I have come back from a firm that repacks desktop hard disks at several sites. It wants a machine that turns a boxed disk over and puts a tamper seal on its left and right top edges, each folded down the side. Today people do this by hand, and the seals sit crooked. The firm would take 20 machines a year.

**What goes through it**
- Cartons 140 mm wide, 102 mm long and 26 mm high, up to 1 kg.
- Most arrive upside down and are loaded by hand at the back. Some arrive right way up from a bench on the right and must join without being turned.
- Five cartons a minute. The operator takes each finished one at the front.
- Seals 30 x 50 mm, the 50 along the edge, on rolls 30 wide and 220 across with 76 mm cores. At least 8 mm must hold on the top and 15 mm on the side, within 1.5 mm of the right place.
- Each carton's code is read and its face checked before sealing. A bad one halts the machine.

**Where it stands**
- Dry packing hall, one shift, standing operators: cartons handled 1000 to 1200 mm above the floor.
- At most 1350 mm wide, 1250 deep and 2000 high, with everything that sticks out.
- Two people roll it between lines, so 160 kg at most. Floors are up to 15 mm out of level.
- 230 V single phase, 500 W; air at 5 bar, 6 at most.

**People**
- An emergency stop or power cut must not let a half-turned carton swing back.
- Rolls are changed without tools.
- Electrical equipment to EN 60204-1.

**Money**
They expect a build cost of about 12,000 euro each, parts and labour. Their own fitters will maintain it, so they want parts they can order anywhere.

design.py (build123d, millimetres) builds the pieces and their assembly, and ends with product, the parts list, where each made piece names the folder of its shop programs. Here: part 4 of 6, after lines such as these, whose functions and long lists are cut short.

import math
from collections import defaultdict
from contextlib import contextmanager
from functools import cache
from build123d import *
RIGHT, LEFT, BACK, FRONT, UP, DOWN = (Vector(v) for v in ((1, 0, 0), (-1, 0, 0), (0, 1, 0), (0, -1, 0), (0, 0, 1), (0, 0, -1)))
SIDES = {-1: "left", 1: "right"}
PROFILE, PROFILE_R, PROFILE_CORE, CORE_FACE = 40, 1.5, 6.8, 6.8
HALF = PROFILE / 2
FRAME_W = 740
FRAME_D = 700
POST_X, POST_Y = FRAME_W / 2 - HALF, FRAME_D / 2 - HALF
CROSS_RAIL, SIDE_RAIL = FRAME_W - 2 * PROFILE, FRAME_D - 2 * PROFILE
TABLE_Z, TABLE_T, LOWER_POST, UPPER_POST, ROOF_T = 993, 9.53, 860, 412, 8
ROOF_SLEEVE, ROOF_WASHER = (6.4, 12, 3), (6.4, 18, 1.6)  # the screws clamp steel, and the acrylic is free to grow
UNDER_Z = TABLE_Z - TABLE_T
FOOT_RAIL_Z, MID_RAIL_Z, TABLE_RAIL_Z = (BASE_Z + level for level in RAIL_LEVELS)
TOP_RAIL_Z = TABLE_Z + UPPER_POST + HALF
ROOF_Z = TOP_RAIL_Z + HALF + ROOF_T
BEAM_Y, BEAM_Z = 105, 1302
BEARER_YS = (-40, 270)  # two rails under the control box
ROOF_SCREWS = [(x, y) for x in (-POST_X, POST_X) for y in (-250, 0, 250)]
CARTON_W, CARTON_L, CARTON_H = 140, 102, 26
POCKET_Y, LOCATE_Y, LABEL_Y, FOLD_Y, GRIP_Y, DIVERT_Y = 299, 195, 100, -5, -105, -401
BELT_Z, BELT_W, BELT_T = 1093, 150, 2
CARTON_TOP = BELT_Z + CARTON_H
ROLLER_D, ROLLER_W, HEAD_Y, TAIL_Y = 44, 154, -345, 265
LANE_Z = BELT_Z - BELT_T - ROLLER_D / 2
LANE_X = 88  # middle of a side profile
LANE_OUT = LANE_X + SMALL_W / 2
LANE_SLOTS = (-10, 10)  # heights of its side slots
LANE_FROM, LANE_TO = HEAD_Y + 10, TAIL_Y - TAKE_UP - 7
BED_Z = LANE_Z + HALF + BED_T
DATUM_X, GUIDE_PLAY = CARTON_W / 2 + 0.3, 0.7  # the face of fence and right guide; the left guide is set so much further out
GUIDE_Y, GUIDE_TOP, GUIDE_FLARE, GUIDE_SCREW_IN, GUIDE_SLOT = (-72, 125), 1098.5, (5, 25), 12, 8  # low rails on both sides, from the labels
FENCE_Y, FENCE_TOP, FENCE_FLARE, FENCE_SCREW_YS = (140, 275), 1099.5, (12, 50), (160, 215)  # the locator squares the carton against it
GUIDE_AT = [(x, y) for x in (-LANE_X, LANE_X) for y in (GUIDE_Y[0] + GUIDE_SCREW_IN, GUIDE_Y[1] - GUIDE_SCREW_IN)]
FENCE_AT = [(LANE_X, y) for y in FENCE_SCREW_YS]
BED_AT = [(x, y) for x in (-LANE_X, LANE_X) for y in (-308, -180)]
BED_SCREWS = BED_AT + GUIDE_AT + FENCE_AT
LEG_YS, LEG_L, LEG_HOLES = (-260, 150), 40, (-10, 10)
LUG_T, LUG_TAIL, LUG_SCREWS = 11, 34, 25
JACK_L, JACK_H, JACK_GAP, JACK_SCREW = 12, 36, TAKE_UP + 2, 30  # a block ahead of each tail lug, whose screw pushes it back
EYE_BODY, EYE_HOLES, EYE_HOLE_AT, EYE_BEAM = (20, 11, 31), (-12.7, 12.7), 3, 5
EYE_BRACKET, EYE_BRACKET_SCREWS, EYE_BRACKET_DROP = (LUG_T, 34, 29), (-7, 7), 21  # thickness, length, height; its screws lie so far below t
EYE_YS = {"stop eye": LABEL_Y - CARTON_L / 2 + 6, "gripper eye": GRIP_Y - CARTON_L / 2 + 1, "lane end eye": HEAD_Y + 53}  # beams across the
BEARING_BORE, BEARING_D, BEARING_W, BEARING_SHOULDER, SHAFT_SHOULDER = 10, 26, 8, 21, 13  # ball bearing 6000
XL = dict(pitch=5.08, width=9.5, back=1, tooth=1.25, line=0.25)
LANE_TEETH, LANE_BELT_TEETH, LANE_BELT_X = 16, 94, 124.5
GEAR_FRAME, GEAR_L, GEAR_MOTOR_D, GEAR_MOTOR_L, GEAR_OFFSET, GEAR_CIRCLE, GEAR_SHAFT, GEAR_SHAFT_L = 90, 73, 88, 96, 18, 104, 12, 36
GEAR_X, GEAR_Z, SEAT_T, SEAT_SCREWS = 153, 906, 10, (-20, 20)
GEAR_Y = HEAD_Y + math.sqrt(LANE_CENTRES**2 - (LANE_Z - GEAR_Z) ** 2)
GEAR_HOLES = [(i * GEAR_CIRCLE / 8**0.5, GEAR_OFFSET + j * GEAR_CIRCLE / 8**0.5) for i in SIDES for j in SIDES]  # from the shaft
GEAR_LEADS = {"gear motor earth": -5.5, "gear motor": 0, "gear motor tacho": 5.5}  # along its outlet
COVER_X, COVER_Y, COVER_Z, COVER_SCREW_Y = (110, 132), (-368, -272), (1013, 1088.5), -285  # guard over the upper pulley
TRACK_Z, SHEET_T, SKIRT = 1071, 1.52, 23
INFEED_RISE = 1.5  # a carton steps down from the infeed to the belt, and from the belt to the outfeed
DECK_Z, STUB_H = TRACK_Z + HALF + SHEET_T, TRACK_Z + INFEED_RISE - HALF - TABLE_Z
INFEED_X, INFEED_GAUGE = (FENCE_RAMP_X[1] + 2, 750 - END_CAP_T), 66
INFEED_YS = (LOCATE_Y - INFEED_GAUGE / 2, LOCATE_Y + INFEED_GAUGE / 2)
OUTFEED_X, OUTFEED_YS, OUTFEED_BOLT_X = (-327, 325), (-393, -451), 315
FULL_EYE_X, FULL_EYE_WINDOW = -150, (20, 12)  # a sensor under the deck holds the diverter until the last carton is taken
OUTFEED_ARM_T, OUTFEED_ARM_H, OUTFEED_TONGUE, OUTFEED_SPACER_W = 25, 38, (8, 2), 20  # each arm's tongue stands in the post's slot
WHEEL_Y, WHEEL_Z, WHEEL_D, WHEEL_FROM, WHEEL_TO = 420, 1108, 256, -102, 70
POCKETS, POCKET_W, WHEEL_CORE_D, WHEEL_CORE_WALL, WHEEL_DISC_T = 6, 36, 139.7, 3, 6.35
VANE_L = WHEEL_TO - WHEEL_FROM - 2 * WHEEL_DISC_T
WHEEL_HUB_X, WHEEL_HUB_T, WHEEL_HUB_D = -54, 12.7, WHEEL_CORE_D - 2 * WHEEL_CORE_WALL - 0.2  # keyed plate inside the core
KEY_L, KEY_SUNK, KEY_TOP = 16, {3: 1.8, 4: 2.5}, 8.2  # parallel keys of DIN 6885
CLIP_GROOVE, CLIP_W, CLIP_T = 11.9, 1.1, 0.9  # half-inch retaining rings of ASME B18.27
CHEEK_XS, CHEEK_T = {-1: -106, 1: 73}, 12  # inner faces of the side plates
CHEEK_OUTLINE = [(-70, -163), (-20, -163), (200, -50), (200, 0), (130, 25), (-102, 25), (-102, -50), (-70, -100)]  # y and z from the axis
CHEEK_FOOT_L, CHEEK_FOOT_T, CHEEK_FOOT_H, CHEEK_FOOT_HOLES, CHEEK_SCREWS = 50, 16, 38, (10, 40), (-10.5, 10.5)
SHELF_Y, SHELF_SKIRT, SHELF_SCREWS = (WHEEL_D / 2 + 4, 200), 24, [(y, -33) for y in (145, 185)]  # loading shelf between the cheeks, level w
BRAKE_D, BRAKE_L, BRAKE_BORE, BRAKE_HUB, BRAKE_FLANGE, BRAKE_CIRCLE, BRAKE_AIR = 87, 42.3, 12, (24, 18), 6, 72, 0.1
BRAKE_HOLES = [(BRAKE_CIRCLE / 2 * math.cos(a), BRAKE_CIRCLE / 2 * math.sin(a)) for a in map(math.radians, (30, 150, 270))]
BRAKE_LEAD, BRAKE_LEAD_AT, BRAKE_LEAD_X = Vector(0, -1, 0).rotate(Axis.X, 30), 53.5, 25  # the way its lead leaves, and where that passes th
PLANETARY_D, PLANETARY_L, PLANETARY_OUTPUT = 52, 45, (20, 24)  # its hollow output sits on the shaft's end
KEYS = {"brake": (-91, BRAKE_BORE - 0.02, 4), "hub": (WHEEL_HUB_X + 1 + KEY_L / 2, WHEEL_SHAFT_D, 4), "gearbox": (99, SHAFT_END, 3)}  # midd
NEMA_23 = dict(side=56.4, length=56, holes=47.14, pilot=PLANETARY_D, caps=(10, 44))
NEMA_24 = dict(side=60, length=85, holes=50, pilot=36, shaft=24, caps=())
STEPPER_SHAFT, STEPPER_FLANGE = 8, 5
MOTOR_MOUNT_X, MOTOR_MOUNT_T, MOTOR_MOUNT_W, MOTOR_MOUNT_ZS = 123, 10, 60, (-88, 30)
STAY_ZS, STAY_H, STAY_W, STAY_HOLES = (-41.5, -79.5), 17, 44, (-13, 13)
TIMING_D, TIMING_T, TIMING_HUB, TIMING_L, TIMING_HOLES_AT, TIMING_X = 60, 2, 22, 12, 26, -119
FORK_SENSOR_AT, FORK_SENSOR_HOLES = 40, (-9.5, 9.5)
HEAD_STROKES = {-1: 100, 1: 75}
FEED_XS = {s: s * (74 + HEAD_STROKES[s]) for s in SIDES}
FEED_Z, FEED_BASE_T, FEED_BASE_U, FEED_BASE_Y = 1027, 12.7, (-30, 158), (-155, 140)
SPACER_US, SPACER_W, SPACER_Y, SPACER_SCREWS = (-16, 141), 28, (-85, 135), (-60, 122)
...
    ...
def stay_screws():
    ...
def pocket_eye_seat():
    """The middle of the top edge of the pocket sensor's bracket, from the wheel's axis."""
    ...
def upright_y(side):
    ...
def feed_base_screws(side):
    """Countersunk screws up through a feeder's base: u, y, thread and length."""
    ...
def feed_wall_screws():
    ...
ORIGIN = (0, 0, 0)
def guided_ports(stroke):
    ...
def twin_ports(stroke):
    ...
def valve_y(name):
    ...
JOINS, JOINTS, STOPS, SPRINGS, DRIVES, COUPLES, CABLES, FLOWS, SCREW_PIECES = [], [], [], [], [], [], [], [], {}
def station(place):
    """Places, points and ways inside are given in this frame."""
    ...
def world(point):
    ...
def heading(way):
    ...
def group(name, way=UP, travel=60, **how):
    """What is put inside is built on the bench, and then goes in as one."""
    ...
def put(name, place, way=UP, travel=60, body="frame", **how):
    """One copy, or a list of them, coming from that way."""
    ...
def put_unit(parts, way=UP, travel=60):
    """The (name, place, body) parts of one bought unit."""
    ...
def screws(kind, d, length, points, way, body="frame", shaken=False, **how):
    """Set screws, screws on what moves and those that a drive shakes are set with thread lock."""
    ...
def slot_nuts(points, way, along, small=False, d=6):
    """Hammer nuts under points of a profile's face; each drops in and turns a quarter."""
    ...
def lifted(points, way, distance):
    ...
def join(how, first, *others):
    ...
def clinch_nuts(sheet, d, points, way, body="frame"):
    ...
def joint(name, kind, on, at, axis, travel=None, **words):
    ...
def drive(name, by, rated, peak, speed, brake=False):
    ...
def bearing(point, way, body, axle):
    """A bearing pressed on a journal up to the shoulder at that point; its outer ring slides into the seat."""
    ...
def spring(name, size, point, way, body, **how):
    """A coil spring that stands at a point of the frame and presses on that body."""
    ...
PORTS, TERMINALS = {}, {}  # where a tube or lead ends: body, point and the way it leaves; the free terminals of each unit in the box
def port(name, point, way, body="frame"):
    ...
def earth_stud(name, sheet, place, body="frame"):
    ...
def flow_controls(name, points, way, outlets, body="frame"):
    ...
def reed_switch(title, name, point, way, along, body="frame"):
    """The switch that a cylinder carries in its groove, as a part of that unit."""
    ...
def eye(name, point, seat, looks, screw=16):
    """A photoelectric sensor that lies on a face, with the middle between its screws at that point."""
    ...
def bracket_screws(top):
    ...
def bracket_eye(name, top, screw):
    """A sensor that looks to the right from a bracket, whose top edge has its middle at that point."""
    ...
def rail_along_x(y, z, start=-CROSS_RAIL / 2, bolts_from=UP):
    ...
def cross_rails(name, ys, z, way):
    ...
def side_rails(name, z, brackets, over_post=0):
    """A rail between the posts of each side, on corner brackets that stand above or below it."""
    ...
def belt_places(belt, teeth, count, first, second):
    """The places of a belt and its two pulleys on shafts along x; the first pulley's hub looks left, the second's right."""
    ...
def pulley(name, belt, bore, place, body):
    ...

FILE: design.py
def build_lane():
    under, top = LANE_Z - HALF, LANE_Z + HALF
    feet = [(s * LANE_X, y + dy, under) for s in SIDES for y in LEG_YS for dy in LEG_HOLES]
    put("Lane leg", [Pos(s * LANE_X, y, TABLE_Z) for s in SIDES for y in LEG_YS])
    with group("lane bed", FRONT, 650):
        put("Lane profile", [facing((s * LANE_X, LANE_FROM, LANE_Z), BACK, RIGHT) for s in SIDES])
        slot_nuts([(x, y, top) for x, y in BED_SCREWS], UP, BACK, small=True)
        slot_nuts(feet, DOWN, BACK, small=True)
        put("Lane bed", Pos(0, 0, BED_Z))
        screws("Button", 5, 6, [(*at, BED_Z) for at in BED_AT], UP)
    screws("Cap", 5, 70, [(x, y, UNDER_Z) for x, y, _ in feet], DOWN)
    rollers = []
    for name, body, y, inward in (("Head roller", "lane", HEAD_Y, BACK), ("Tail roller", "tail roller", TAIL_Y, FRONT)):
        holes = {s: [Vector(s * LANE_OUT, y, LANE_Z + z) + inward * LUG_SCREWS for z in LANE_SLOTS] for s in SIDES}
        for s in SIDES:
            slot_nuts(holes[s], RIGHT * s, BACK, small=True)
        with group(name.lower() + " unit", -inward, 60):
            rollers.append(put(name, facing((0, y, LANE_Z), RIGHT), body=body))
            for s in SIDES:
                bearing((s * LANE_OUT, y, LANE_Z), RIGHT * s, body, rollers[-1])
                put("Roller lug", facing((s * LANE_OUT, y, LANE_Z), (RIGHT * s).cross(inward), RIGHT * s), RIGHT * s, 45)
        for s in SIDES:
            screws("Cap", 5, 16, lifted(holes[s], RIGHT * s, LUG_T), RIGHT * s)
        joint(body, "hinge", "frame", (0, y, LANE_Z), RIGHT)
    belt = put("Lane belt", facing((0, middle((HEAD_Y, TAIL_Y)), LANE_Z), RIGHT, BACK), in_place="wound")  # laid round the rollers and spliced; drawn as the jack screws stretch it, by 0.3 %
    for s in SIDES:
        lug = TAIL_Y - LUG_TAIL
        jack = Vector(s * LANE_OUT, lug - JACK_GAP - JACK_L / 2, LANE_Z)
        holes = [jack + UP * z for z in LANE_SLOTS]
        slot_nuts(holes, RIGHT * s, BACK, small=True)
        put("Jack block", Pos(jack) * Rot(0, 0, 90 - 90 * s), RIGHT * s, 20)
        screws("Cap", 5, 16, lifted(holes, RIGHT * s, LUG_T), RIGHT * s)
        tip = Vector(s * (LANE_OUT + LUG_T / 2), lug, LANE_Z)
        with group(f"{SIDES[s]} jack screw", FRONT, JACK_SCREW):
            screws("Cap", 5, JACK_SCREW, [tip + FRONT * JACK_SCREW], FRONT)
            put("Thin nut M5", facing(tip + FRONT * (JACK_GAP + JACK_L), FRONT, UP), BACK, JACK_SCREW)
        put("Guide rail", Pos(s * LANE_X - GUIDE_PLAY * (s < 0), middle(GUIDE_Y), BED_Z) * Rot(0, 0, 90 - 90 * s))
    put("Washer M5", [Pos(*at, GUIDE_TOP) for at in GUIDE_AT], UP, 15)
    screws("Button", 5, 16, [(*at, GUIDE_TOP + 1) for at in GUIDE_AT], UP)
    put("Locator fence", Pos(0, LOCATE_Y, BED_Z))
    screws("Sunk", 5, 16, [(*at, FENCE_TOP) for at in FENCE_AT], UP)
    for name, y in EYE_YS.items():
        seat = (-LANE_OUT, y + EYE_BEAM, LANE_Z + LANE_SLOTS[1] + EYE_BRACKET_DROP)
        slot_nuts(bracket_screws(seat), LEFT, BACK, small=True)
        bracket_eye(name, seat, 16)
    COUPLES.append({"follows": "tail roller", "drive": "lane", "between": rollers[::-1], "belt": belt})
    with group("gear motor unit", DOWN, 80):
        put("Motor seat", Pos(GEAR_X, GEAR_Y, GEAR_Z))
        with station(facing((GEAR_X, GEAR_Y, GEAR_Z), LEFT, FRONT)):
            motor = put_unit([("Gear motor", Pos(), "frame"), ("Gear motor shaft", Pos(), "gear motor")], DOWN)
            screws("Cap", 6, 80, [(x, y, -GEAR_L) for x, y in GEAR_HOLES], DOWN, shaken=True)
            for name, z in GEAR_LEADS.items():
                port(name, (-GEAR_MOTOR_D / 2 - 8, GEAR_OFFSET, z - GEAR_L - 70), LEFT)
    screws("Cap", 6, 20, [(GEAR_X - SEAT_T / 2, GEAR_Y + y, TABLE_Z) for y in SEAT_SCREWS], UP, shaken=True)
    joint("gear motor", "hinge", "frame", (GEAR_X, GEAR_Y, GEAR_Z), RIGHT)
    loop, on_roller, on_motor = belt_places(XL, (LANE_TEETH, LANE_TEETH), LANE_BELT_TEETH, (LANE_BELT_X, HEAD_Y, LANE_Z), (LANE_BELT_X, GEAR_Y, GEAR_Z))
    pulleys = [pulley("Gear motor pulley", XL, GEAR_SHAFT, on_motor, "gear motor"), pulley("Roller pulley", XL, BEARING_BORE, on_roller, "lane")]
    belt = put("Lane drive belt", loop, in_place="wound")  # laid round the motor's pulley and slid sideways onto the flangeless one
    COUPLES.append({"follows": "gear motor", "drive": "lane", "between": pulleys, "belt": belt})
    holes, face = [(LANE_OUT, COVER_SCREW_Y, LANE_Z + z) for z in LANE_SLOTS], COVER_X[1] + SHEET_T
    slot_nuts(holes, RIGHT, BACK, small=True)
    put("Guard spacer", [facing(hole, RIGHT) for hole in holes], RIGHT, 20)
    put("Pulley guard", facing((face, HEAD_Y, LANE_Z), LEFT, BACK), RIGHT, 40)
    screws("Button", 5, 40, lifted(holes, RIGHT, face - LANE_OUT), RIGHT)
    drive("lane", motor, 2.9, 3.5, 624)


def build_fold_station(side):
    name, roller_body = f"{SIDES[side]} fold", f"{SIDES[side]} press roller"
    with station(Pos(0, FOLD_Y, 0) * Rot(0, 0, 90 - 90 * side)):
        holes, back = [(LANE_OUT, y, LANE_Z + z) for y, z in FOLD_BRACKET_SCREWS], LANE_OUT + FOLD_BRACKET_T
        slot_nuts(holes, RIGHT, BACK, small=True)
        with group(f"{name} unit", UP, 160):
            put("Fold bracket", Pos(0, 0, FOLD_BRACKET_Z[1]) * Rot(180, 0, 0))
            barrel = Pos(FORK_X, 0, PIN_CYLINDER_Z) * Rot(0, 0, 90)
            with group(f"{name} cylinder", UP, 45):
                cylinder = put_unit([("Pin cylinder", barrel, "frame"), ("Pin cylinder rod", Pos(FORK_X, 0, FOLD_PLATE_Z), name)])
                put("Cylinder lock nut", Pos(FORK_X, 0, FOLD_BRACKET_Z[1]), DOWN, 40)
            with station(barrel):
                port(name, (0, -12, PIN_CYLINDER_L - 2.5), FRONT)
            with group(f"{name} fork", DOWN, 90):
                fork = put("Roller fork", Pos(FORK_X, 0, PRESS_ROLLER_Z), body=name)
                put("Press roller", facing((FORK_X, 0, PRESS_ROLLER_Z), RIGHT), DOWN, 40, roller_body)
                join("press", fork, put("Dowel 4x32", facing((FORK_X - FORK_W / 2, 0, PRESS_ROLLER_Z), RIGHT), RIGHT, 45, name))
                plate = put("Fold plate", Pos(0, 0, FOLD_PLATE_Z), body=name)
                screws("Sunk", 3, 12, [(FORK_X + x, 0, FOLD_PLATE_Z + FOLD_PLATE_T) for x in FORK_SCREWS], UP, name)
                join("press", plate, put("Dowel 4x32", Pos(FOLD_PIN_X, 0, FOLD_PLATE_Z), UP, 20, name))
            put(f"{SIDES[side].capitalize()} fold plough", Pos(LANE_OUT, 0, PLOUGH_SCREW_Z) * Rot(0, 0, 90 - 90 * side), LEFT.cross(UP), 100)
            screws("Button", 4, 16, [(back, y, PLOUGH_SCREW_Z) for y in PLOUGH_SCREWS], RIGHT)
        screws("Button", 5, 10, lifted(holes, RIGHT, FOLD_BRACKET_T), RIGHT)
        joint(name, "slide", "frame", (FORK_X, 0, PIN_CYLINDER_Z), UP, (0, FOLD_STROKE))
        joint(roller_body, "hinge", name, (FORK_X, 0, PRESS_ROLLER_Z), RIGHT)
        drive(name, cylinder, 10, 13, 150)  # less the 4 N of its return spring


def twin_cylinder(name, place, stroke, way):
    """A twin-rod cylinder with its two screws, flow controls and switch; its back lies on what carries it."""
    with station(place):
        title = name.capitalize()
        unit = put_unit([(f"{title} cylinder", Pos(), "frame"), (f"{title} rods", Pos(), name), reed_switch(title, name, (0, TWIN_T / 2, -40), BACK, DOWN)], BACK, 40)
        screws("Cap", 3, 25, [(x, TWIN_T / 2, -TWIN_HOLE_AT) for x in TWIN_HOLES], BACK, shaken=True)
        flow_controls(name, twin_ports(stroke), RIGHT, way)
        joint(name, "slide", "frame", ORIGIN, UP, (0, stroke))
        drive(name, unit[:2], 79, 94, 150)


def build_locator():
    top, plate = LOCATOR_SEAT_Z[1], LOCATOR_FACE_X + TWIN_PLATE[1]
    z = top + TWIN_T / 2
    put("Locator seat", Pos(0, LOCATE_Y, top), BACK)
    screws("Cap", 5, 25, [(FEED_XS[-1] + u, FEED_WALL_Y[1] + LOCATOR_SEAT_T, LOCATOR_SCREW_Z) for u in both(FEED_GAP + FEED_WALL_T)], BACK, shaken=True)
    twin_cylinder("locator", facing((LOCATOR_FACE_X, LOCATE_Y, z), RIGHT, BACK), LOCATOR_STROKE, (FRONT, FRONT))
    put("Push block", Pos(plate, LOCATE_Y, z), body="locator")
    screws("Sunk", 3, 30, [(plate + PUSH_BLOCK[0], LOCATE_Y + y, z) for y in TWIN_TAPS], RIGHT, "locator")
    eye("locator eye", (*LOCATOR_EYE_AT, top), UP, RIGHT)


def build_diverter():
    front, wall = -FRAME_D / 2, ANGLE_SECTION[2]
    holes = [(x, front, TABLE_RAIL_Z) for x in ANGLE_SCREWS]
    slot_nuts(holes, FRONT, RIGHT)
    with group("diverter unit", FRONT, 80):
        put("Diverter seat", Pos(ANGLE_X[0], front, UNDER_Z) * Rot(180, 0, 0))
        guide = put("Guide block", Pos(GUIDE_BLOCK_X[0], DIVERT_ROD_Y, DIVERT_Z))
        screws("Cap", 4, 16, [(x, y, UNDER_Z - wall) for x, y in GUIDE_BLOCK_SCREWS], DOWN)
        for x, way in zip(GUIDE_BLOCK_X, (LEFT, RIGHT)):
            join("press", guide, put("Guide bush", facing((x, DIVERT_ROD_Y, DIVERT_Z), -way), way, 25))
        put("Cylinder guard", Pos(GUARD_X[0], NOSE_Y - 2, UNDER_Z))
        screws("Button", 4, 10, [(x, y, UNDER_Z + GUARD_T) for x, y in GUARD_SCREWS], UP)
        with station(facing((GUIDE_BLOCK_X[0] + NOSE_FLANGE, DIVERT_CYLINDER_Y, DIVERT_Z), LEFT, UP)):
            shoulder = GUIDE_BLOCK_X[0] + NOSE_FLANGE - LEVER_SEAT_X[1]
            cylinder = put_unit([("Diverter cylinder", Pos(), "frame"), ("Diverter piston rod", Pos(0, 0, shoulder), "diverter")], DOWN, 260)
            put("Thin nut M16", Pos(0, 0, NOSE_FLANGE) * Rot(0, 0, 30), UP, 40)
            flow_controls("diverter", [(10, 0, -z) for z in ROUND_PORTS], RIGHT, (BACK, BACK))
            port("diverter out switch", (12, 0, BAND_SWITCHES[0] - 11), DOWN)
            port("diverter in switch", (12, 0, BAND_SWITCHES[1] + 11), UP)
            put("Thin nut M6", Pos(0, 0, shoulder - 3), UP, 30, "diverter")
        put("Guide rod", facing((GUIDE_ROD_X[0], DIVERT_ROD_Y, DIVERT_Z), RIGHT), RIGHT, 140, "diverter")
        put("Washer M6", facing((GUIDE_ROD_X[1], DIVERT_ROD_Y, DIVERT_Z), RIGHT), RIGHT, 20, "diverter")
        screws("Button", 6, 10, [(GUIDE_ROD_X[1] + 1.6, DIVERT_ROD_Y, DIVERT_Z)], RIGHT, "diverter")
        put("Lever seat", Pos(LEVER_X, LEVER_Y, DIVERT_Z), LEFT, 40, "diverter")
        screws("Set", 5, 6, [(middle(LEVER_SEAT_X), DIVERT_ROD_Y, DIVERT_Z + BUSH[0] / 2 + 5.99)], UP, "diverter")
        put("Thin nut M6", facing((LEVER_SEAT_X[1] - LEVER_TAB_T, DIVERT_CYLINDER_Y, DIVERT_Z), LEFT), LEFT, 30, "diverter")
    screws("Cap", 6, 20, lifted(holes, FRONT, wall), FRONT)
    joint("diverter", "slide", "frame", (middle(GUIDE_BLOCK_X), DIVERT_ROD_Y, DIVERT_Z), LEFT, (0, DIVERT_STROKE))
    drive("diverter", cylinder, 100, 121, 200)


def build_pusher():
    """The lever comes down through the outfeed's deck."""
    put("Diverter lever", Pos(LEVER_X, LEVER_Y, LEVER_Z[0]), UP, 130, "diverter")
    screws("Set", 6, 8, [(LEVER_X + LEVER_D / 2 + 8, LEVER_Y, DIVERT_Z)], RIGHT, "diverter")
    with group("pusher"):
        put("Pusher arm", Pos(LEVER_X, LEVER_Y, ARM_Z[0]), body="diverter")
        put("Pusher", Pos(ARM_X[0], DIVERT_Y, PUSHER_Z[0]), LEFT, 20, "diverter")
        screws("Sunk", 4, 16, [(ARM_X[0] - PUSHER_T, y, z) for y, z in PUSHER_SCREWS], LEFT, "diverter")
    screws("Set", 6, 8, [(LEVER_X, LEVER_Y - LEVER_D / 2 - 8, middle(ARM_Z))], FRONT, "diverter")


def build_web_path(side, base):
    """Draw roller, nip, idler, peel plate and label table between their two walls; x is from the web's middle.
    The web runs from the reel under the idler to the peel edge; its liner comes back over the draw roller, through the nip and down through the table."""
    feed, lever, nip, idler = (f"{SIDES[side]} {part}" for part in ("feed", "nip lever", "nip", "idler"))
    face, post = FEED_GAP / 2, Vector(0, NIP_Y - NIP_SPRING_AT, FEED_Z)
    pin = put("Nip pin", Pos(post + DOWN * FEED_BASE_T), UP, 20)
    join("press", base, pin)
    spring("Nip spring", NIP_SPRING, post, UP, lever)
    with group(f"{feed} cassette"):
        with group(f"{feed} roller", RIGHT, 60):
            roller = put("Draw roller", facing((0, DRAW_Y, DRAW_Z), RIGHT * side), body=feed)
            for s in SIDES:
                bearing((s * face, DRAW_Y, DRAW_Z), RIGHT * s, feed, roller)
        put("Left feed wall", Pos(-face, 0, FEED_Z), LEFT)
        put("Roller axle", [facing((0, y, z), RIGHT) for y, z in feed_wall_screws()[:2]], RIGHT)
        put("Peel plate", Pos(0, 0, CARTON_TOP), RIGHT)
        with group(f"{feed} table", RIGHT):
            table = put("Label table", Pos(0, LABEL_Y, LABEL_TABLE_Z))
            join("glue", table, put("Release sheet", Pos(0, LABEL_Y, LABEL_TABLE_Z + LABEL_TABLE_T)))
            put("Fibre head", Pos(0, FIBRE_Y, LABEL_TABLE_Z), DOWN, 30)
            port(f"{SIDES[side]} fibre", (0, FIBRE_Y, LABEL_TABLE_Z - 9), DOWN)
        screws("Sunk", 4, 20, [(-face - FEED_WALL_T, y, z) for y, z in feed_wall_screws()], LEFT)
        with group(f"{lever} unit", RIGHT):
            arm = put("Nip lever", Pos(0, NIP_Y, NIP_PIVOT_Z), body=lever)
            tyre = put("Nip roller", facing((-NIP_W / 2, NIP_Y, DRAW_Z), RIGHT), UP, 30, nip)
            join("press", arm, put("Dowel 8x32", facing((-16, NIP_Y, DRAW_Z), RIGHT), RIGHT, 45, lever))
        put("Washer M8", facing((-face, IDLER_Y, IDLER_Z), RIGHT), RIGHT)  # the two washers guide the web's edges
        put("Web idler", facing((0, IDLER_Y, IDLER_Z), RIGHT), RIGHT, body=idler)
        put("Washer M8", facing((face, IDLER_Y, IDLER_Z), LEFT), RIGHT)
        put("Right feed wall", Pos(face, 0, FEED_Z), RIGHT)
        screws("Sunk", 4, 20, [(face + FEED_WALL_T, y, z) for y, z in feed_wall_screws()], RIGHT)
    joint(lever, "hinge", "frame", (0, NIP_Y, NIP_PIVOT_Z), RIGHT, (0, NIP_OPENS))
    STOPS.append({"joint": lever, "at": NIP_OPENS, "between": [arm, pin]})
    for name, on, y, z in ((feed, "frame", DRAW_Y, DRAW_Z), (nip, lever, NIP_Y, DRAW_Z), (idler, "frame", IDLER_Y, IDLER_Z)):
        joint(name, "hinge", on, (0, y, z), RIGHT)
    COUPLES.append({"follows": nip, "drive": feed, "between": [tyre, roller], "friction": True})  # the liner runs between them, and the web turns idler and reel


def build_feeder(side):
    feed, reel, out = f"{SIDES[side]} feed", f"{SIDES[side]} reel", RIGHT * side
    at, outward = lambda u, y, z: Vector(side * u, y, z), Rot(0, 0, 90 - 90 * side)
    with station(Pos(FEED_XS[side], 0, 0)):
        put("Feed spacer", [Pos(at(u, 0, TABLE_Z)) for u in SPACER_US])
        with group(f"{feed}er", UP, 250):
            build_web_path(side, put(f"{SIDES[side].capitalize()} feed base", Pos(0, 0, FEED_Z)))
            with station(facing(at(COUPLING_U, DRAW_Y, DRAW_Z), out, UP)):
                put("Coupling", Pos(), UP, 30, feed)
                screws("Set", 4, 6, [(BEARING_BORE / 2 + 6, 0, 5)], RIGHT, feed)
            with station(facing(at(KNOB_U, DRAW_Y, DRAW_Z), -out, UP)):
                put("Hand knob", Pos(), UP, 30, feed)
                screws("Set", 4, 6, [(BEARING_BORE / 2 + 6, 0, KNOB_L / 2)], RIGHT, feed)
            put("Feed motor foot", Pos(at(MOTOR_PLATE_U, DRAW_Y, FEED_Z)) * outward)
            put("Feed motor plate", Pos(at(MOTOR_PLATE_U, DRAW_Y, DRAW_Z)) * outward, out)
            with group(f"{feed} upright"), station(Pos(at(UPRIGHT_U, upright_y(side), FEED_Z)) * outward):
                put("Upright", Pos())
                put("Upright rib", Pos(UPRIGHT_W / 2, 0, 0), FRONT)
                screws("Cap", 5, 16, [(UPRIGHT_W / 2, 6.5, z - FEED_Z) for z in RIB_SCREWS], BACK)
            for size in sorted({s[2:] for s in feed_base_screws(side)}):
                screws("Sunk", *size, [at(u, y, FEED_Z - FEED_BASE_T) for u, y, *own in feed_base_screws(side) if tuple(own) == size], DOWN)
            with station(facing(at(MOTOR_PLATE_U + MOTOR_PLATE_T, DRAW_Y, DRAW_Z), -out, BACK)):
                motor = put_unit([("Feed motor", Pos(), "frame"), ("Feed motor shaft", Pos(), feed)], DOWN, 40)
                screws("Cap", 4, 14, [(x, y, -STEPPER_FLANGE) for x, y in grid(NEMA_24["holes"], NEMA_24["holes"])], DOWN, shaken=True)
                port(f"{feed} motor", (NEMA_24["side"] / 2 + 6, 0, 8 - NEMA_24["length"]), RIGHT)
            screws("Set", 4, 8, [at(COUPLING_U + COUPLING_L - 5, DRAW_Y, DRAW_Z + STEPPER_SHAFT / 2 + 8)], UP, feed)
            with group(f"{reel} holder", UP, 60):
                put("Reel arm", Pos(at(MOTOR_PLATE_U - REEL_ARM_T / 2, REEL_Y, REEL_Z)))
                with station(facing(at(0, REEL_Y, REEL_Z), out, FRONT)):
                    tip = SPINDLE_U[0]
                    put("Reel spindle", Pos(), DOWN, 30)
                    screws("Button", 6, 25, [(0, 0, MOTOR_PLATE_U)], UP, shaken=True)
                    washer = put("Drag washer", Pos(0, 0, HUB_U[1]), DOWN, 100)
                    hub = put("Reel hub", Pos(), DOWN, 100, reel)
                    join("press", hub, put("Grip strip", facing((CORE_D / 2 - STRIP[2], 0, middle((HUB_U[0], HUB_U[1] - HUB_FLANGE[1])) - 1), RIGHT, UP), RIGHT, 20, reel))
                    put("Drag shim", Pos(0, 0, tip + DRAG_SPRING["fitted_length"]), DOWN, 30, reel)
                    spring("Drag spring", DRAG_SPRING, (0, 0, tip), UP, reel, path=[DOWN * 30])
                    put("Drag disc", facing((0, 0, tip), DOWN), DOWN, 20)
                    screws("Cap", 6, 20, [(0, 0, tip - DRAG_DISC_T)], DOWN, shaken=True)
                    joint(reel, "hinge", "frame", ORIGIN, UP * side, holds_by=[washer, hub])
            screws("Cap", 5, 20, [at(MOTOR_PLATE_U + MOTOR_PLATE_T, DRAW_Y + y, z) for y, z in REEL_ARM_SCREWS], out)
        screws("Cap", 6, 40, [at(u, y, UNDER_Z) for u in SPACER_US for y in SPACER_SCREWS], DOWN, path=[DOWN * 95, out * 300])
    drive(feed, motor, 1.4, 2, 230)


def build_head(side):
    head, press, stroke, title = f"{SIDES[side]} head", f"{SIDES[side]} press", HEAD_STROKES[side], SIDES[side].capitalize()
    face, behind = abs(FEED_XS[side]) + UPRIGHT_U, BACK * side
    with station(Pos(0, HEAD_PLANE, HEAD_Z) * Rot(0, 0, 90 - 90 * side)):
        with group(f"{head} unit", UP, 130):
            with station(Pos(face, 0, 0)):
                switches = [reed_switch(f"{title} head", f"{head} {end}", (x, -GUIDED_T / 2, z), FRONT, RIGHT) for end, x, z in (("out", 15, 0), ("in", stroke - 5, 7))]
                cylinder = put_unit([(f"{title} head cylinder", Pos(), "frame"), (f"{title} head rods", Pos(), head), *switches])
                flow_controls(head, guided_ports(stroke), FRONT, (DOWN, DOWN))
            put(f"{title} carrier", Pos(), LEFT, 30, head)
            screws("Cap", 4, 20, [(CARRIER_WINDOW[1], 0, z) for z in CARRIER_SCREWS], LEFT, head, path=[LEFT * 25, FRONT * 30])
            with station(Pos(behind * (CARRIER_T + SLIDE_T) / 2)):
                switch = reed_switch("Press slide", press, Vector(SLIDE_SWITCH_X, 0, 10) + behind * SLIDE_T / 2, behind, UP, head)
                slide = put_unit([("Press slide", Pos(), head), ("Press slide table", Pos(), press), switch], behind, 30)
                screws("Cap", 3, 30, [Vector(x, 0, z) + behind * SLIDE_T / 2 for x, z in SLIDE_HOLES], behind, head)
                flow_controls(press, [(SLIDE_X[1], 0, z) for z in SLIDE_PORTS], RIGHT, (behind, behind), head)
                low = SUCTION_Z - HEAD_Z
                put("Suction plate", Pos(0, 0, low), DOWN, 30, press)
                screws("Cap", 4, 14, [(x, 0, low + SUCTION_T - 5.5) for x in SLIDE_SCREWS], DOWN, press)
                cups = put("Suction cup", [Pos(CUP_X, y, low) for y in CUP_YS], DOWN, 20, press)
                put("Push fitting", facing((CUP_X, SUCTION_L / 2, low + GALLERY_Z), BACK), BACK, 20, press)
                port(f"{SIDES[side]} cups", (CUP_X, SUCTION_L / 2 + 13, low + GALLERY_Z), BACK, press)
                FLOWS.append({"of": "air", "bar": -0.85, "in": world((CUP_X, 0, low - CUP_H + 2)), "out": world((CUP_X, SUCTION_L / 2 + 11, low + GALLERY_Z)), "bore": 1})
                joint(head, "slide", "frame", Vector(face, 0, 0) - behind * (CARRIER_T + SLIDE_T) / 2, RIGHT, (0, stroke))
                joint(press, "slide", head, (SLIDE_X[0] - 2, 0, -16), DOWN, (0, PRESS_STROKE))
                tool = {"on": cups[1], "at": world((CUP_X, 0, low - CUP_H)), "payload_kg": 0.002}
        screws("Cap", 5, 16, [(face + x, GUIDED_T / 2 + 6.5, z) for x, z in GUIDED_HOLES], BACK, shaken=True)
    drive(head, cylinder[:2], 157, 188, 200)
    drive(press, slide[:2], 39, 47, 150)
    return tool


def build_camera():
    """It hangs on the beam's rear face, and goes in over the wheel."""
    with station(Pos(CAMERA_BODY[0] / 2, BEAM_Y + HALF, BEAM_Z - CAMERA_SEAT_DROP)):
        holes = [(x, 0, CAMERA_SEAT_DROP) for x in CAMERA_SEAT_SCREWS]
        slot_nuts(holes, BACK, RIGHT)
        with group("camera unit", BACK, 260):
            put("Camera seat", Pos())
            put("Camera", Pos(0, CAMERA_AT, LENS_L), LEFT)
            screws("Cap", 3, 16, [(CAMERA_SEAT_T, CAMERA_AT, LENS_L + z) for z in CAMERA_SCREWS], RIGHT)
            for name, z in (("camera", 40), ("camera data", 55)):
                port(name, (-CAMERA_BODY[0] / 2, CAMERA_AT + CAMERA_BODY[1] / 2, LENS_L + z), BACK)
        screws("Cap", 6, 20, lifted(holes, BACK, CAMERA_SEAT_T), BACK)


def along(x):
    """The place at x on the wheel's axis; its own x looks to the rear, as the keys do."""
    return facing((x, 0, 0), RIGHT, BACK)


def wheel_key(name):
    x, d, width = KEYS[name]
    put(f"Key {width}x{KEY_L}", facing((x, d / 2 - KEY_SUNK[width], 0), BACK, RIGHT), BACK, 20, "wheel")


def build_wheel_weldment():
    """TIG welded on a mandrel; returns a vane."""
    inside = WHEEL_FROM + WHEEL_DISC_T
    core = put("Wheel core", along(inside), body="wheel")
    join("weld", core, put("Wheel hub", along(WHEEL_HUB_X), LEFT, 70, "wheel"))
    discs = [put("Left wheel disc", along(WHEEL_FROM), LEFT, body="wheel"), put("Right wheel disc", along(inside + VANE_L), RIGHT, body="wheel")]
    join("weld", core, *discs)
    for k in range(POCKETS):
        with station(along(inside) * Rot(0, 0, k * 360 / POCKETS)):
            radial = RIGHT.rotate(Axis.Z, 180 / POCKETS)
            halves = [put("Wheel vane", place, radial, 80, "wheel") for place in (Pos(), Pos(0, 0, VANE_L) * Rot(0, 0, 360 / POCKETS) * Rot(180, 0, 0))]
            join("weld", halves[0], halves[1], *discs)
            join("weld", halves[1], *discs)
    return halves[1]


def build_wheel_cheek(s, axle):
    """The left cheek goes on with its bearing and the brake, the right one with the scanner."""
    x, out = CHEEK_XS[s], RIGHT * s
    if s > 0:
        bearing((x, 0, 0), out, "wheel", axle)
    with group(f"{SIDES[s]} cheek", out, 80):
        put(f"{SIDES[s].capitalize()} wheel cheek", Pos(x, 0, 0))
        put("Cheek foot", Pos(x + s * CHEEK_T, CHEEK_OUTLINE[0][0], TABLE_RAIL_Z - WHEEL_Z) * Rot(0, 90 - 90 * s, 0), out)
        screws("Cap", 5, 16, [(x + s * (CHEEK_T - 6.5), y, z) for y, z in cheek_screws()], -out)
        if s > 0:
            root = Vector(x, BOOM_Y - WHEEL_Y, BOOM_Z - WHEEL_Z)
            put("Scanner boom", facing(root + RIGHT * CHEEK_T, RIGHT), RIGHT, 30)
            screws("Sunk", 6, 25, [root], LEFT)
            build_scanner(root + RIGHT * (MAST_X - x))
        else:
            bearing((x - BEARING_W, 0, 0), RIGHT, "wheel", axle)
            put_unit([("Brake body", along(x), "frame"), ("Brake rotor", along(x + BRAKE_FLANGE), "wheel")], RIGHT, 30)
            screws("Cap", 4, 50, [(x + BRAKE_L, y, z) for y, z in BRAKE_HOLES], RIGHT, shaken=True)
            port("brake", BRAKE_LEAD * BRAKE_D / 2 + RIGHT * (x + BRAKE_LEAD_X), BRAKE_LEAD)

def build_wheel():
    with station(Pos(0, WHEEL_Y, WHEEL_Z)):
        holes = [(CHEEK_XS[s] + s * (CHEEK_T + x), CHEEK_OUTLINE[0][0], TABLE_RAIL_Z - WHEEL_Z) for s in SIDES for x in CHEEK_FOOT_HOLES]
        slot_nuts(holes, BACK, RIGHT)
        with group("wheel unit", BACK, 120):
            axle = put("Wheel shaft", along(0), body="wheel")
            wheel_key("hub")
            with group("wheel weldment", RIGHT, 240):
                vane = build_wheel_weldment()
            for x, way in ((WHEEL_HUB_X - CLIP_T - 0.1, LEFT), (WHEEL_TO + 0.1, RIGHT)):
                put("Circlip", along(x), way, 90, "wheel")
            wheel_key("brake")
            for s in SIDES:
                build_wheel_cheek(s, axle)
        screws("Cap", 6, 25, lifted(holes, BACK, CHEEK_FOOT_T), BACK)
        with group("shelf with its nuts", BACK, 90):
            shelf = put("Loading shelf", Pos(0, 0, -POCKET_W / 2) * Rot(180, 0, 0))
            for s, x in CHEEK_XS.items():
                clinch_nuts(shelf, 4, [(x - s * SHEET_T, y, z) for y, z in SHELF_SCREWS], LEFT * s)
        for s, x in CHEEK_XS.items():
            screws("Button", 4, 16, [(x + s * CHEEK_T, y, z) for y, z in SHELF_SCREWS], RIGHT * s)
        with station(facing((TIMING_X, 0, 0), LEFT, BACK)):
            put("Timing wheel", Pos(), UP, 30, "wheel")
            screws("Set", 4, 6, [(0, BEARING_BORE / 2 + 6, (TIMING_L - TIMING_T) / 2 - 1)], BACK, "wheel")
        with station(facing((CHEEK_XS[-1] - CHEEK_T, 0, 0), LEFT, BACK)):
            put("Fork sensor", Pos(), RIGHT, 30)
            screws("Cap", 3, 10, [(FORK_SENSOR_AT, y, 4) for y in FORK_SENSOR_HOLES], UP)
            port("wheel home", (FORK_SENSOR_AT + 4, 5, 14), BACK)
        bracket_eye("pocket eye", pocket_eye_seat(), 20)
        mount = MOTOR_MOUNT_X + MOTOR_MOUNT_T
        wheel_key("gearbox")
        put("Motor stay", [Pos(CHEEK_XS[1] + CHEEK_T, 0, z) for z in STAY_ZS], RIGHT)
        with group("wheel motor unit", RIGHT, 60):
            put("Wheel motor mount", Pos(MOTOR_MOUNT_X, 0, 0))
            motor = put_unit([("Wheel motor", facing((mount, 0, 0), LEFT, DOWN), "frame"), ("Wheel motor output", along(mount - PLANETARY_L), "wheel")], RIGHT, 70)
            port("wheel motor", (mount + NEMA_23["length"] - 8, 0, -NEMA_23["side"] / 2 - 6), DOWN)
            screws("Cap", 4, 14, [(mount + STEPPER_FLANGE, y, z) for y, z in grid(NEMA_23["holes"], NEMA_23["holes"])], RIGHT, shaken=True)
        screws("Cap", 5, 60, [(mount, y, z) for y, z in stay_screws()], RIGHT, shaken=True)
        joint("wheel", "hinge", "frame", ORIGIN, RIGHT)
    # 0.63 N m at 1.5 A x 10 x 0.9, which is 45 N at the rim; two cartons of 1 kg ask 2.1 N m, and an index in 0.7 s 0.5 more
    drive("wheel", motor, 4, 5.7, 120, brake=True)
    return {"on": vane, "at": [0, 2 * WHEEL_Y - POCKET_Y, WHEEL_Z - (POCKET_W - CARTON_H) / 2], "payload_kg": 1}


def build_scanner(at):
    with station(Pos(at)):
        put("Cross clamp", Pos(), RIGHT, 120)
        screws("Set", 6, 20, [(CLAMP_SCREW_X - MAST_X, BOOM_D / 2 + 20, 0)], BACK)
        top = Vector(0, MAST_OFFSET, MAST_Z[1] - BOOM_Z)
        put("Scanner mast", Pos(top), UP, 70)
        screws("Set", 5, 6, [(0, MAST_OFFSET + MAST_D / 2 + 6, 0)], BACK)
        with station(Pos(top) * Rot(0, 0, SCANNER_TURN)):
            put("Scanner", Pos())
            for name, y in (("scanner", -5), ("scanner data", 5)):
                port(name, (SCANNER_BODY[0] / 2, y, SCANNER_BODY[2] / 2), RIGHT)
        screws("Cap", 5, 35, [top + UP * SCANNER_BODY[2]], UP)


def end_caps(rails, x, ys, z, way):
    for rail, y in zip(rails, ys):
        join("press", rail, put("End cap", facing((x, y, z), way, UP), way, 20))


def build_tracks():
    z = TRACK_Z + INFEED_RISE
    rails = put("Infeed rail", [rail_along_x(y, z, INFEED_X[0]) for y in INFEED_YS], RIGHT, 660)
    screws("Cap", 8, 45, [(POST_X, y, z + CORE_FACE) for y in INFEED_YS], UP)
    join("glue", put("Infeed deck", Pos(0, LOCATE_Y, DECK_Z + INFEED_RISE) * Rot(180, 0, 0), RIGHT, 660), *rails)  # bonding tape
    end_caps(rails, INFEED_X[1], INFEED_YS, z, RIGHT)
    for s in SIDES:
        holes = [(s * CROSS_RAIL / 2, -POST_Y, TRACK_Z + z) for z in LANE_SLOTS]
        slot_nuts(holes, LEFT * s, UP)
        put("Outfeed arm", Pos(s * CROSS_RAIL / 2, -POST_Y, TRACK_Z) * Rot(0, 90 - 90 * s, 0), LEFT * s, 30)
        screws("Cap", 6, 35, lifted(holes, LEFT * s, OUTFEED_ARM_T), LEFT * s)
    rear, front = OUTFEED_YS
    rails = [put("Outfeed rail", rail_along_x(rear, TRACK_Z, OUTFEED_X[0], FRONT), FRONT, 120)]
    seat = Vector(FULL_EYE_X, rear - HALF, TRACK_Z)
    slot_nuts([seat + RIGHT * x for x in EYE_HOLES], FRONT, RIGHT, d=3)
    eye("outfeed eye", seat, FRONT, UP, 20)
    put("Outfeed spacer", [Pos(s * OUTFEED_BOLT_X, middle(OUTFEED_YS), TRACK_Z) for s in SIDES], FRONT)
    rails.append(put("Outfeed rail", rail_along_x(front, TRACK_Z, OUTFEED_X[0], FRONT), FRONT))
    screws("Cap", 8, 100, [(s * OUTFEED_BOLT_X, front - CORE_FACE, TRACK_Z) for s in SIDES], FRONT)
    join("glue", put("Outfeed deck", Pos(0, rear, DECK_Z) * Rot(180, 0, 0), UP, 40), *rails)  # bonding tape
    for x, way in zip(OUTFEED_X, (LEFT, RIGHT)):
        end_caps(rails, x, OUTFEED_YS, TRACK_Z, way)


def build_overhead():
    side_rails("Beam rail", BEAM_Z, UP)
    cross_rails("Cross rail", [BEAM_Y], BEAM_Z, UP)
    front, low = BEAM_Y - HALF, BEAM_Z - HALF
    holes = [(x, front, BEAM_Z) for x in CENTRE_SLOTS]
    slot_nuts(holes, FRONT, RIGHT)
    with group("stop unit", FRONT, 520):
        put("Centre bracket", Pos(0, front, low))
        put("Stop hanger", Pos(-TWIN_T / 2, STOP_Y, STOP_FACE_Z), DOWN)
        screws("Cap", 4, 16, [(-(TWIN_T + HANGER_T) / 2, STOP_Y + y, low + CENTRE_T) for y in HANGER_SCREWS], UP)
        twin_cylinder("stop", facing((0, STOP_Y, STOP_FACE_Z), DOWN, FRONT) * Rot(0, 0, 180), STOP_STROKE, (UP, DOWN))
        bar = put("Stop bar", Pos(0, STOP_Y, STOP_BAR_TOP), DOWN, 30, "stop")
        screws("Cap", 3, 16, [(0, STOP_Y + y, STOP_BAR_TOP - STOP_BAR[2]) for y in TWIN_TAPS], DOWN, "stop")
        join("press", bar, *put("Stop pin", [Pos(s * STOP_PIN_X, STOP_Y, STOP_BAR_TOP - STOP_PIN_L) for s in SIDES], DOWN, 20, "stop"))
    screws("Cap", 6, 20, lifted(holes, FRONT, CENTRE_T), FRONT)
    put("Top rear rail", rail_along_x(POST_Y, TOP_RAIL_Z, -FRAME_W / 2))
    screws("Cap", 8, 45, [(s * POST_X, POST_Y, TOP_RAIL_Z + CORE_FACE) for s in SIDES], UP)
    side_rails("Top side rail", TOP_RAIL_Z, DOWN, PROFILE)
    cross_rails("Cross rail", [-POST_Y], TOP_RAIL_Z, UP)
    slot_nuts([(x, y, ROOF_Z - ROOF_T) for x, y in ROOF_SCREWS], UP, BACK)
    with group("roof"):
        put("Roof", Pos(0, 0, ROOF_Z))
        with station(Pos(*LAMP_AT, ROOF_Z)):
            pole = Pos(LAMP_OFFSET, 0, LAMP_PIVOT)
            lamp = put_unit([("Lamp base", Pos(), "frame"), ("Lamp pole", pole, "lamp"), ("Lamp lens", pole * Pos(0, 0, LAMP_ZS[1]), "lamp"), ("Lamp cap", pole * Pos(0, 0, LAMP_ZS[2]), "lamp")])
            screws("Sunk", 4, 30, [(x, y, LAMP_BASE[1]) for x, y in LAMP_SCREWS], UP)
            put("Washer M4", [facing((x, y, -ROOF_T), DOWN) for x, y in LAMP_SCREWS], DOWN, 20)
            put("Locking nut M4", [facing((x, y, -ROOF_T - 0.8), DOWN) for x, y in LAMP_SCREWS], DOWN, 20)
            joint("lamp", "hinge", "frame", (8, 0, LAMP_PIVOT), RIGHT, (0, 90), holds_by=lamp[:2])
            port("lamp", (0, 0, 8), DOWN)
    z = ROOF_Z - ROOF_T
    for name, (_, _, height) in (("Roof sleeve", ROOF_SLEEVE), ("Large washer M6", ROOF_WASHER)):
        put(name, [Pos(x, y, z) for x, y in ROOF_SCREWS], UP, 20)
        z += height
    screws("Button", 6, 16, [(x, y, z) for x, y in ROOF_SCREWS], UP)


def cam_lock(door, place):
    """A quarter-turn lock in a door's outer face; its tongue lies along x."""
    name = f"{door} lock"
    with station(place):
        unit = put_unit([("Lock housing", Pos(), door), ("Lock plug", Pos(), name)], UP, 40)
        put("Lock nut", facing((0, 0, -SHEET_T), DOWN), DOWN, 40, door)
        put("Lock tongue", Pos(0, 0, -LOCK_DEEP), DOWN, 20, name)
        put("Washer M4", facing((0, 0, -LOCK_DEEP - TONGUE_T), DOWN), DOWN, 20, name)
        screws("Button", 4, 8, [(0, 0, -LOCK_DEEP - TONGUE_T - 0.8)], DOWN, name)
        joint(name, "hinge", door, ORIGIN, DOWN, (0, 90), holds_by=unit)


def hinge_nuts(sheet, corners, body="frame"):
    """Clinch nuts for the hinges' screws, in the box's wall or in its door."""
    point, way = ((-SHEET_T, -HINGE_HOLE_AT), LEFT) if body == "frame" else ((-HINGE_HOLE_AT, -SHEET_T), FRONT)
    for corner in corners:
        with station(corner):
            clinch_nuts(sheet, 3, [(*point, z) for z in HINGE_HOLES], way, body)


def door_hinges(door, corners):
    for corner in corners:
        with station(corner):
            put_unit([("Hinge fixed leaf", Pos(), "frame"), ("Hinge moving leaf", Pos(), door)], Vector(1, 1, 0).normalized(), 20)
            screws("Button", 3, 5, [(HINGE_T, -HINGE_HOLE_AT, z) for z in HINGE_HOLES], RIGHT)
            screws("Button", 3, 5, [(-HINGE_HOLE_AT, HINGE_T, z) for z in HINGE_HOLES], BACK, door)
    with station(corners[0]):
        joint(door, "hinge", "frame", (2.25, 2.25, 0), DOWN, (0, 110), after={f"{door} lock": 90})


def build_operator_panel():
    x, face = -FRAME_W / 2, -FRAME_W / 2 - PANEL_T
    holes, back = [(x, POST_Y, z) for z in PANEL_SCREW_ZS], x + PANEL_BOX_D
    corner = Vector(back, PANEL_BOX_Y[1] + SHEET_T, 0)
    hinges = [Pos(corner + UP * z) for z in PANEL_HINGE_ZS]
    slot_nuts(holes, LEFT, UP)
    with group("operator unit", LEFT, 150):
        put("Operator panel", Pos(x, *SCREEN_AT))
        put("Touch screen", Pos(face, *SCREEN_AT), LEFT)
        screws("Cap", 3, 10, [(x, SCREEN_AT[0] + y, SCREEN_AT[1] + z) for y, z in SCREEN_HOLES], RIGHT)
        port("screen", (face + SCREEN_BODY[2], SCREEN_AT[0], SCREEN_AT[1] - 30), RIGHT)
        for title, y in BUTTON_YS.items():
            with station(facing((face, y, BUTTON_Z), LEFT)):
                put_unit([(f"{title} body", Pos(), "frame"), (f"{title} cap", Pos(), title.lower())])
                put("Button ring nut", facing((0, 0, -PANEL_T), DOWN), DOWN)
                joint(title.lower(), "slide", "frame", ORIGIN, DOWN, (0, BUTTON_TRAVEL))
                port(title, (0, 0, -45), DOWN)
                port(f"{title} second contact", (0, 6, -45), DOWN)
        put("Panel pillar", [facing((x, y, z), RIGHT) for y, z in PILLARS], RIGHT)
        screws("Button", 4, 12, [(face, y, z) for y, z in PILLARS], LEFT)
        with group("panel box with its nuts", RIGHT, 140):
            box = put("Panel box", facing((back, PANEL_BOX_Y[1], PANEL_BOX_Z[0]), LEFT, FRONT))
            hinge_nuts(box, hinges)
        screws("Button", 4, 10, [(back, y, z) for y, z in PILLARS], RIGHT)
        join("press", box, put("Grommet", Pos(*PANEL_GROMMET, PANEL_BOX_Z[0] + SHEET_T), UP, path=[UP * 11, BACK * 90]))
    screws("Button", 6, 16, lifted(holes, LEFT, PANEL_T), LEFT)
    with group("panel door unit", path=[UP * 5, BACK * 80]):
        hinge_nuts(put("Panel door", Pos(corner + UP * PANEL_BOX_Z[0]), body="panel door"), hinges, "panel door")
        cam_lock("panel door", facing(corner + (-PANEL_LOCK_AT[0], 0, PANEL_BOX_Z[0] + PANEL_LOCK_AT[1]), BACK, DOWN))
    door_hinges("panel door", hinges)


def build_control_box():
    own, top = facing((BOX_X, BOX_Y, BOX_Z + BOX_H / 2), LEFT, FRONT), BOX_Z + BOX_H
    feet = [(x, y, BOX_Z) for x in BOX_SCREW_XS for y in BEARER_YS]
    hinges = [facing((BOX_W / 2, y, BOX_D), FRONT, RIGHT) for y in BOX_HINGES]
    inlet = [(INLET_AT[0], INLET_AT[1] + y, BOX_Z) for y in INLET_HOLES]
    slot_nuts(feet, UP, RIGHT)
    with group("control box unit", LEFT, 260):
        box = put("Control box", own)
        mouth = own * Pos(0, 0, BOX_D - LOCK_DEEP)
        frame = put("Door frame", mouth, LEFT, 30)
        join("weld", box, frame)
        join("glue", frame, put("Door gasket", mouth * Pos(0, 0, SHEET_T), LEFT, 30))
        hinge_nuts(box, [own * hinge for hinge in hinges])
        clinch_nuts(box, 3, lifted(inlet, UP, SHEET_T), UP)
        earth_stud("box earth", box, facing((*BOX_EARTH_AT, BOX_Z + SHEET_T), UP, BACK))
        join("press", box, *put("Standoff", [own * Pos(x, y, 0) for x, y in STANDOFFS], RIGHT, 25))
        join("press", box, put("Cable entry", Pos(*ENTRY_AT, top), UP, 20))
        with station(Pos(MANIFOLD_X, MANIFOLD_Y, top)):
            kinds = {"diverter": "Double solenoid valve", **dict.fromkeys(ONE_WAY, "Three-way solenoid valve")}
            put_unit([("Valve manifold", Pos(), "frame"), *[("Silencer", facing((x, -MANIFOLD_L / 2, 12), FRONT), "frame") for x in (-21, 21)],
                      *[(kinds.get(name, "Solenoid valve"), Pos(0, valve_y(name), MANIFOLD_H), "frame") for name in VALVES]])
            screws("Cap", 4, 35, [(x, y, MANIFOLD_H) for x, y in MANIFOLD_SCREWS], UP)
            put("Locking nut M4", [facing((x, y, -SHEET_T), DOWN) for x, y in MANIFOLD_SCREWS], DOWN, 20)
            port("manifold", (0, -MANIFOLD_L / 2 - 16, 12), FRONT)
            for name in VALVES:
                for letter, x in zip("AB", VALVE_PORTS):
                    port(f"{name} valve {letter}", (x, valve_y(name), MANIFOLD_H + VALVE_H), UP)
                port(f"{name} coil", (31, valve_y(name), MANIFOLD_H + VALVE_H + 22), LEFT)
            port("diverter return coil", (-31, valve_y("diverter"), MANIFOLD_H + VALVE_H + 22), RIGHT)
    screws("Button", 6, 12, lifted(feet, UP, SHEET_T), UP)
    put("Mains inlet", facing((*INLET_AT, BOX_Z), DOWN, BACK), DOWN, 40)
    screws("Button", 3, 6, lifted(inlet, DOWN, 3), DOWN)
    for name, y in (("inlet", -5), ("inlet earth", 5)):
        port(name, (INLET_AT[0], INLET_AT[1] + y, BOX_Z + 20), UP)
    with station(own):
        face = STANDOFF_H + BACKPLATE_T
        with group("back plate with its nuts", path=[UP * 20, BACK * 8, UP * 200]):
            plate = put("Back plate", Pos(0, 0, STANDOFF_H))
            clinch_nuts(plate, 4, [(x, y, STANDOFF_H) for x in DIN_SCREWS for y in DIN_YS], DOWN)
        screws("Button", 4, 8, [(x, y, face) for x, y in STANDOFFS], UP)
        rails = put("Top-hat rail", [Pos(0, y, face) for y in DIN_YS], UP, 200)
        screws("Button", 4, 6, [(x, y, face + 1) for x in DIN_SCREWS for y in DIN_YS], UP)
        for name, units in DEVICES.items():
            for k, (row, x, width, height, depth) in enumerate(units):
                join("snap", rails[row], put(name, Pos(x, DIN_YS[row], face + DIN_H), UP, 200))
                for end, s in (("top", 1), ("bottom", -1)):
                    terminals = [(x - width / 2 + 5 + 6 * n, DIN_YS[row] + s * 0.4 * height, face + DIN_H + 0.7 * depth - 3) for n in range(int((width - 4) // 6))]
                    TERMINALS[f"{name} {k + 1} {end}" if len(units) > 1 else f"{name} {end}"] = [("frame", world(p), heading(UP)) for p in terminals]
        hook = {"at": world((SHEET_T + DOOR_FRAME_W - BOX_W / 2, 0, BOX_D - LOCK_DEEP)), "axis": heading(FRONT), "angle": 5}
        with group("box door unit", path=[(12, 0, 1), UP * 80], turn=hook):
            door = put("Control box door", Pos(0, 0, BOX_D) * Rot(180, 0, 0), body="box door")
            hinge_nuts(door, hinges, "box door")
            earth_stud("door earth", door, facing((*DOOR_EARTH_AT, BOX_D - SHEET_T), DOWN, FRONT), "box door")
            cam_lock("box door", facing((LOCK_IN - BOX_W / 2, 0, BOX_D), UP, LEFT))
        door_hinges("box door", hinges)


def build_air_unit():
    holes = [(-FRAME_W / 2, -POST_Y, z) for z in AIR_SCREW_ZS]
    slot_nuts(holes, LEFT, UP)
    put("Filter regulator", Pos(*AIR_AT), LEFT)
    screws("Button", 6, 12, lifted(holes, LEFT, 3), LEFT)
    put("Slide valve", facing(Vector(AIR_AT) + FRONT * 21, FRONT), FRONT, 30)
    port("air unit", Vector(AIR_AT) + BACK * 37, BACK)
    with station(Pos(-POST_X, DUMP_Y, TABLE_RAIL_Z - HALF)):
        holes, (_, depth, height) = [(0, y, 0) for y in DUMP_SCREWS], DUMP_BODY
        slot_nuts(holes, DOWN, BACK)
        put("Dump valve", Pos(), DOWN, 30)
        screws("Button", 6, 12, lifted(holes, DOWN, DUMP_BRACKET_T), DOWN)
        port("dump inlet", (0, -depth / 2 - 16, -DUMP_INLET), FRONT)
        port("dump outlet", (0, depth / 2 + 10, -DUMP_INLET - 30), DOWN)
        port("dump coil", (0, -34, -DUMP_BRACKET_T - height - 43), DOWN)


def load():
    for s in SIDES:
        name, axis = f"{SIDES[s]} roll", Vector(FEED_XS[s], REEL_Y, REEL_Z)
        put("Label roll", facing(axis + LEFT * WEB_W / 2, RIGHT), body=name, path=[LEFT * s * 80, FRONT * 400])
        joint(name, "slide", f"{SIDES[s]} reel", axis, LEFT * s, (0, 90), comes_out=True)
    for body, y in (("cartons", POCKET_Y), ("leading carton", LABEL_Y)):
        put("Carton", Pos(0, y, BELT_Z), body=body, path=[BACK * (LOCATE_Y - y), UP * (FENCE_TOP - BELT_Z + 0.5), RIGHT * 850])
    joint("cartons", "slide", "frame", (0, POCKET_Y, BELT_Z), FRONT, (0, LABEL_Y - DIVERT_Y), loose=True,
          after={"right jaw": JAW_STROKE, "left fold": FOLD_STROKE, "right fold": FOLD_STROKE})
    joint("leading carton", "slide", "cartons", (0, LABEL_Y, BELT_Z), LEFT, (0, DIVERT_STROKE), loose=True, after={"cartons": LABEL_Y - DIVERT_Y})
    pocket = Vector(0, WHEEL_Y + WHEEL_CORE_D / 2 + CARTON_L / 2, WHEEL_Z - POCKET_W / 2)
    put("Carton", Pos(pocket), BACK, 140, "next carton")
    joint("next carton", "slide", "wheel", pocket, BACK, (0, 80), loose=True)


# ---------------------------------------------------------------- cables and air tubes

BEND = 3.3  # diameters
RUN_Z, LOOM_Z, BOX_RUN_X = 1045, 951, ENTRY_AT[0]  # over the feed bases, under the table, and behind the box's door
LANES = {name: [(x, y), *[(x + 5.4 * math.cos(a), y + 5.4 * math.sin(a)) for a in map(math.radians, range(0, 360, 60))]] for name, (x, y) in TABLE_GROMMETS.items()}
LANES.update({f"{SIDES[s]} slot": [(x + s * SPACER_US[1], CABLE_SLOT_Y + y) for y in (12, 6, 0, -6, -12)] for s, x in FEED_XS.items()})
LANES["entry"] = [(ENTRY_AT[0] + x, ENTRY_AT[1] + y) for x, y in ENTRY_LANES]


def end_of(name):
    body, point, way = PORTS[name] if name in PORTS else TERMINALS[name].pop(0)
    return body, Vector(point), Vector(way)


class Way:
    """The corners of a cable, from the port where it starts."""

    def __init__(self, start, d, finish="black rubber", lead=0):
        self.d, self.finish, self.radius = d, finish, BEND * d
        body, point, way = end_of(start)
        self.corners = [(body, point), (body, point + way * max(lead, self.radius))]

    @property
    def at(self):
        return self.corners[-1][1]

    def to(self, x=None, y=None, z=None):
        point = Vector([old if new is None else new for old, new in zip(self.at, (x, y, z))])
        if (point - self.at).length > 0.01:
            self.corners.append(("frame", point))
        return self

    def across(self, x, y, z, down, square=None):
        """From one upright run to another at height z: straight, in a slope if they stand close, or round a corner, along square first."""
        dx, dy = abs(x - self.at.X), abs(y - self.at.Y)
        rise = max(2 * self.radius - math.hypot(dx, dy), 0) / 2 * (1 if down else -1)
        self.to(z=z + rise)
        if square and min(dx, dy) > 2 * self.radius:
            self.to(**{square: x if square == "x" else y})
        return self.to(x, y, z - rise)

    def drop(self, lane, z=RUN_Z):
        """Down to height z, and over to a free lane of a grommet or slot."""
        return self.across(*LANES[lane].pop(0), z, down=True)

    def over(self, lane):
        return self.to(*LANES[lane].pop(0))

    def end(self, name):
        self.finish_at(*end_of(name))

    def finish_at(self, body, point, way):
        before = point + way * self.radius
        if (self.at - point).cross(way).length > 0.01:
            self.corners.append((body, before))
        corners = [*self.corners, (body, point)]
        through = [(*corners[0], corners[1][1] - corners[0][1])]
        for (_, last), (owner, corner), (_, following) in zip(corners, corners[1:], corners[2:]):
            inward, outward = (corner - last).normalized(), (following - corner).normalized()
            reach = self.radius * math.tan(math.radians(inward.get_angle(outward)) / 2)
            if reach > 0.05:
                through += [(owner, corner - inward * reach, inward), (owner, corner + outward * reach, outward)]
        through.append((body, point, -way))
        kept = [one for one, after in zip(through, through[1:]) if one is through[0] or (after[1] - one[1]).length > 0.5] + through[-1:]
        kept = [one for k, one in enumerate(kept) if k != 1 or (one[1] - kept[0][1]).length > 0.5]
        CABLES.append({"d": self.d, "finish": self.finish, "through": [[b, [round(v, 2) for v in p], [round(v, 4) for v in w.normalized()]] for b, p, w in kept]})

    def to_terminal(self, name):
        """In the plane behind the box's door, to a unit's terminal."""
        body, point, way = end_of(name)
        if min(abs(point.Y - self.at.Y), abs(point.Z - self.at.Z)) > 2 * self.radius:
            self.to(z=point.Z)
        self.to(y=point.Y, z=point.Z).finish_at(body, point, way)

    def into_box(self, name, z=LOOM_Z):
        """Along the table's underside, down through the cable entry and to a terminal."""
        body, point, way = end_of(name)
        self.across(*LANES["entry"].pop(0), z, down=True, square="y")
        aside = abs(point.Y - self.at.Y)
        self.to(z=point.Z + math.sqrt(max(4 * self.radius**2 - aside**2, 0))).to(y=point.Y, z=point.Z).finish_at(body, point, way)

    def to_valve(self, name, square="y", z=LOOM_Z):
        body, point, way = end_of(name)
        self.across(point.X, point.Y, z, down=True, square=square).finish_at(body, point, way)

    def to_socket(self, name):
        """Under the table, to a socket that looks to the front."""
        body, point, way = end_of(name)
        self.to(z=point.Z)
        if not 0 <= point.Y - self.radius - self.at.Y < 2 * self.radius:
            self.to(y=min(point.Y - self.radius, self.at.Y - 2 * self.radius) if self.at.Y > point.Y - self.radius else point.Y - self.radius)
        self.to(x=point.X).finish_at(body, point, way)
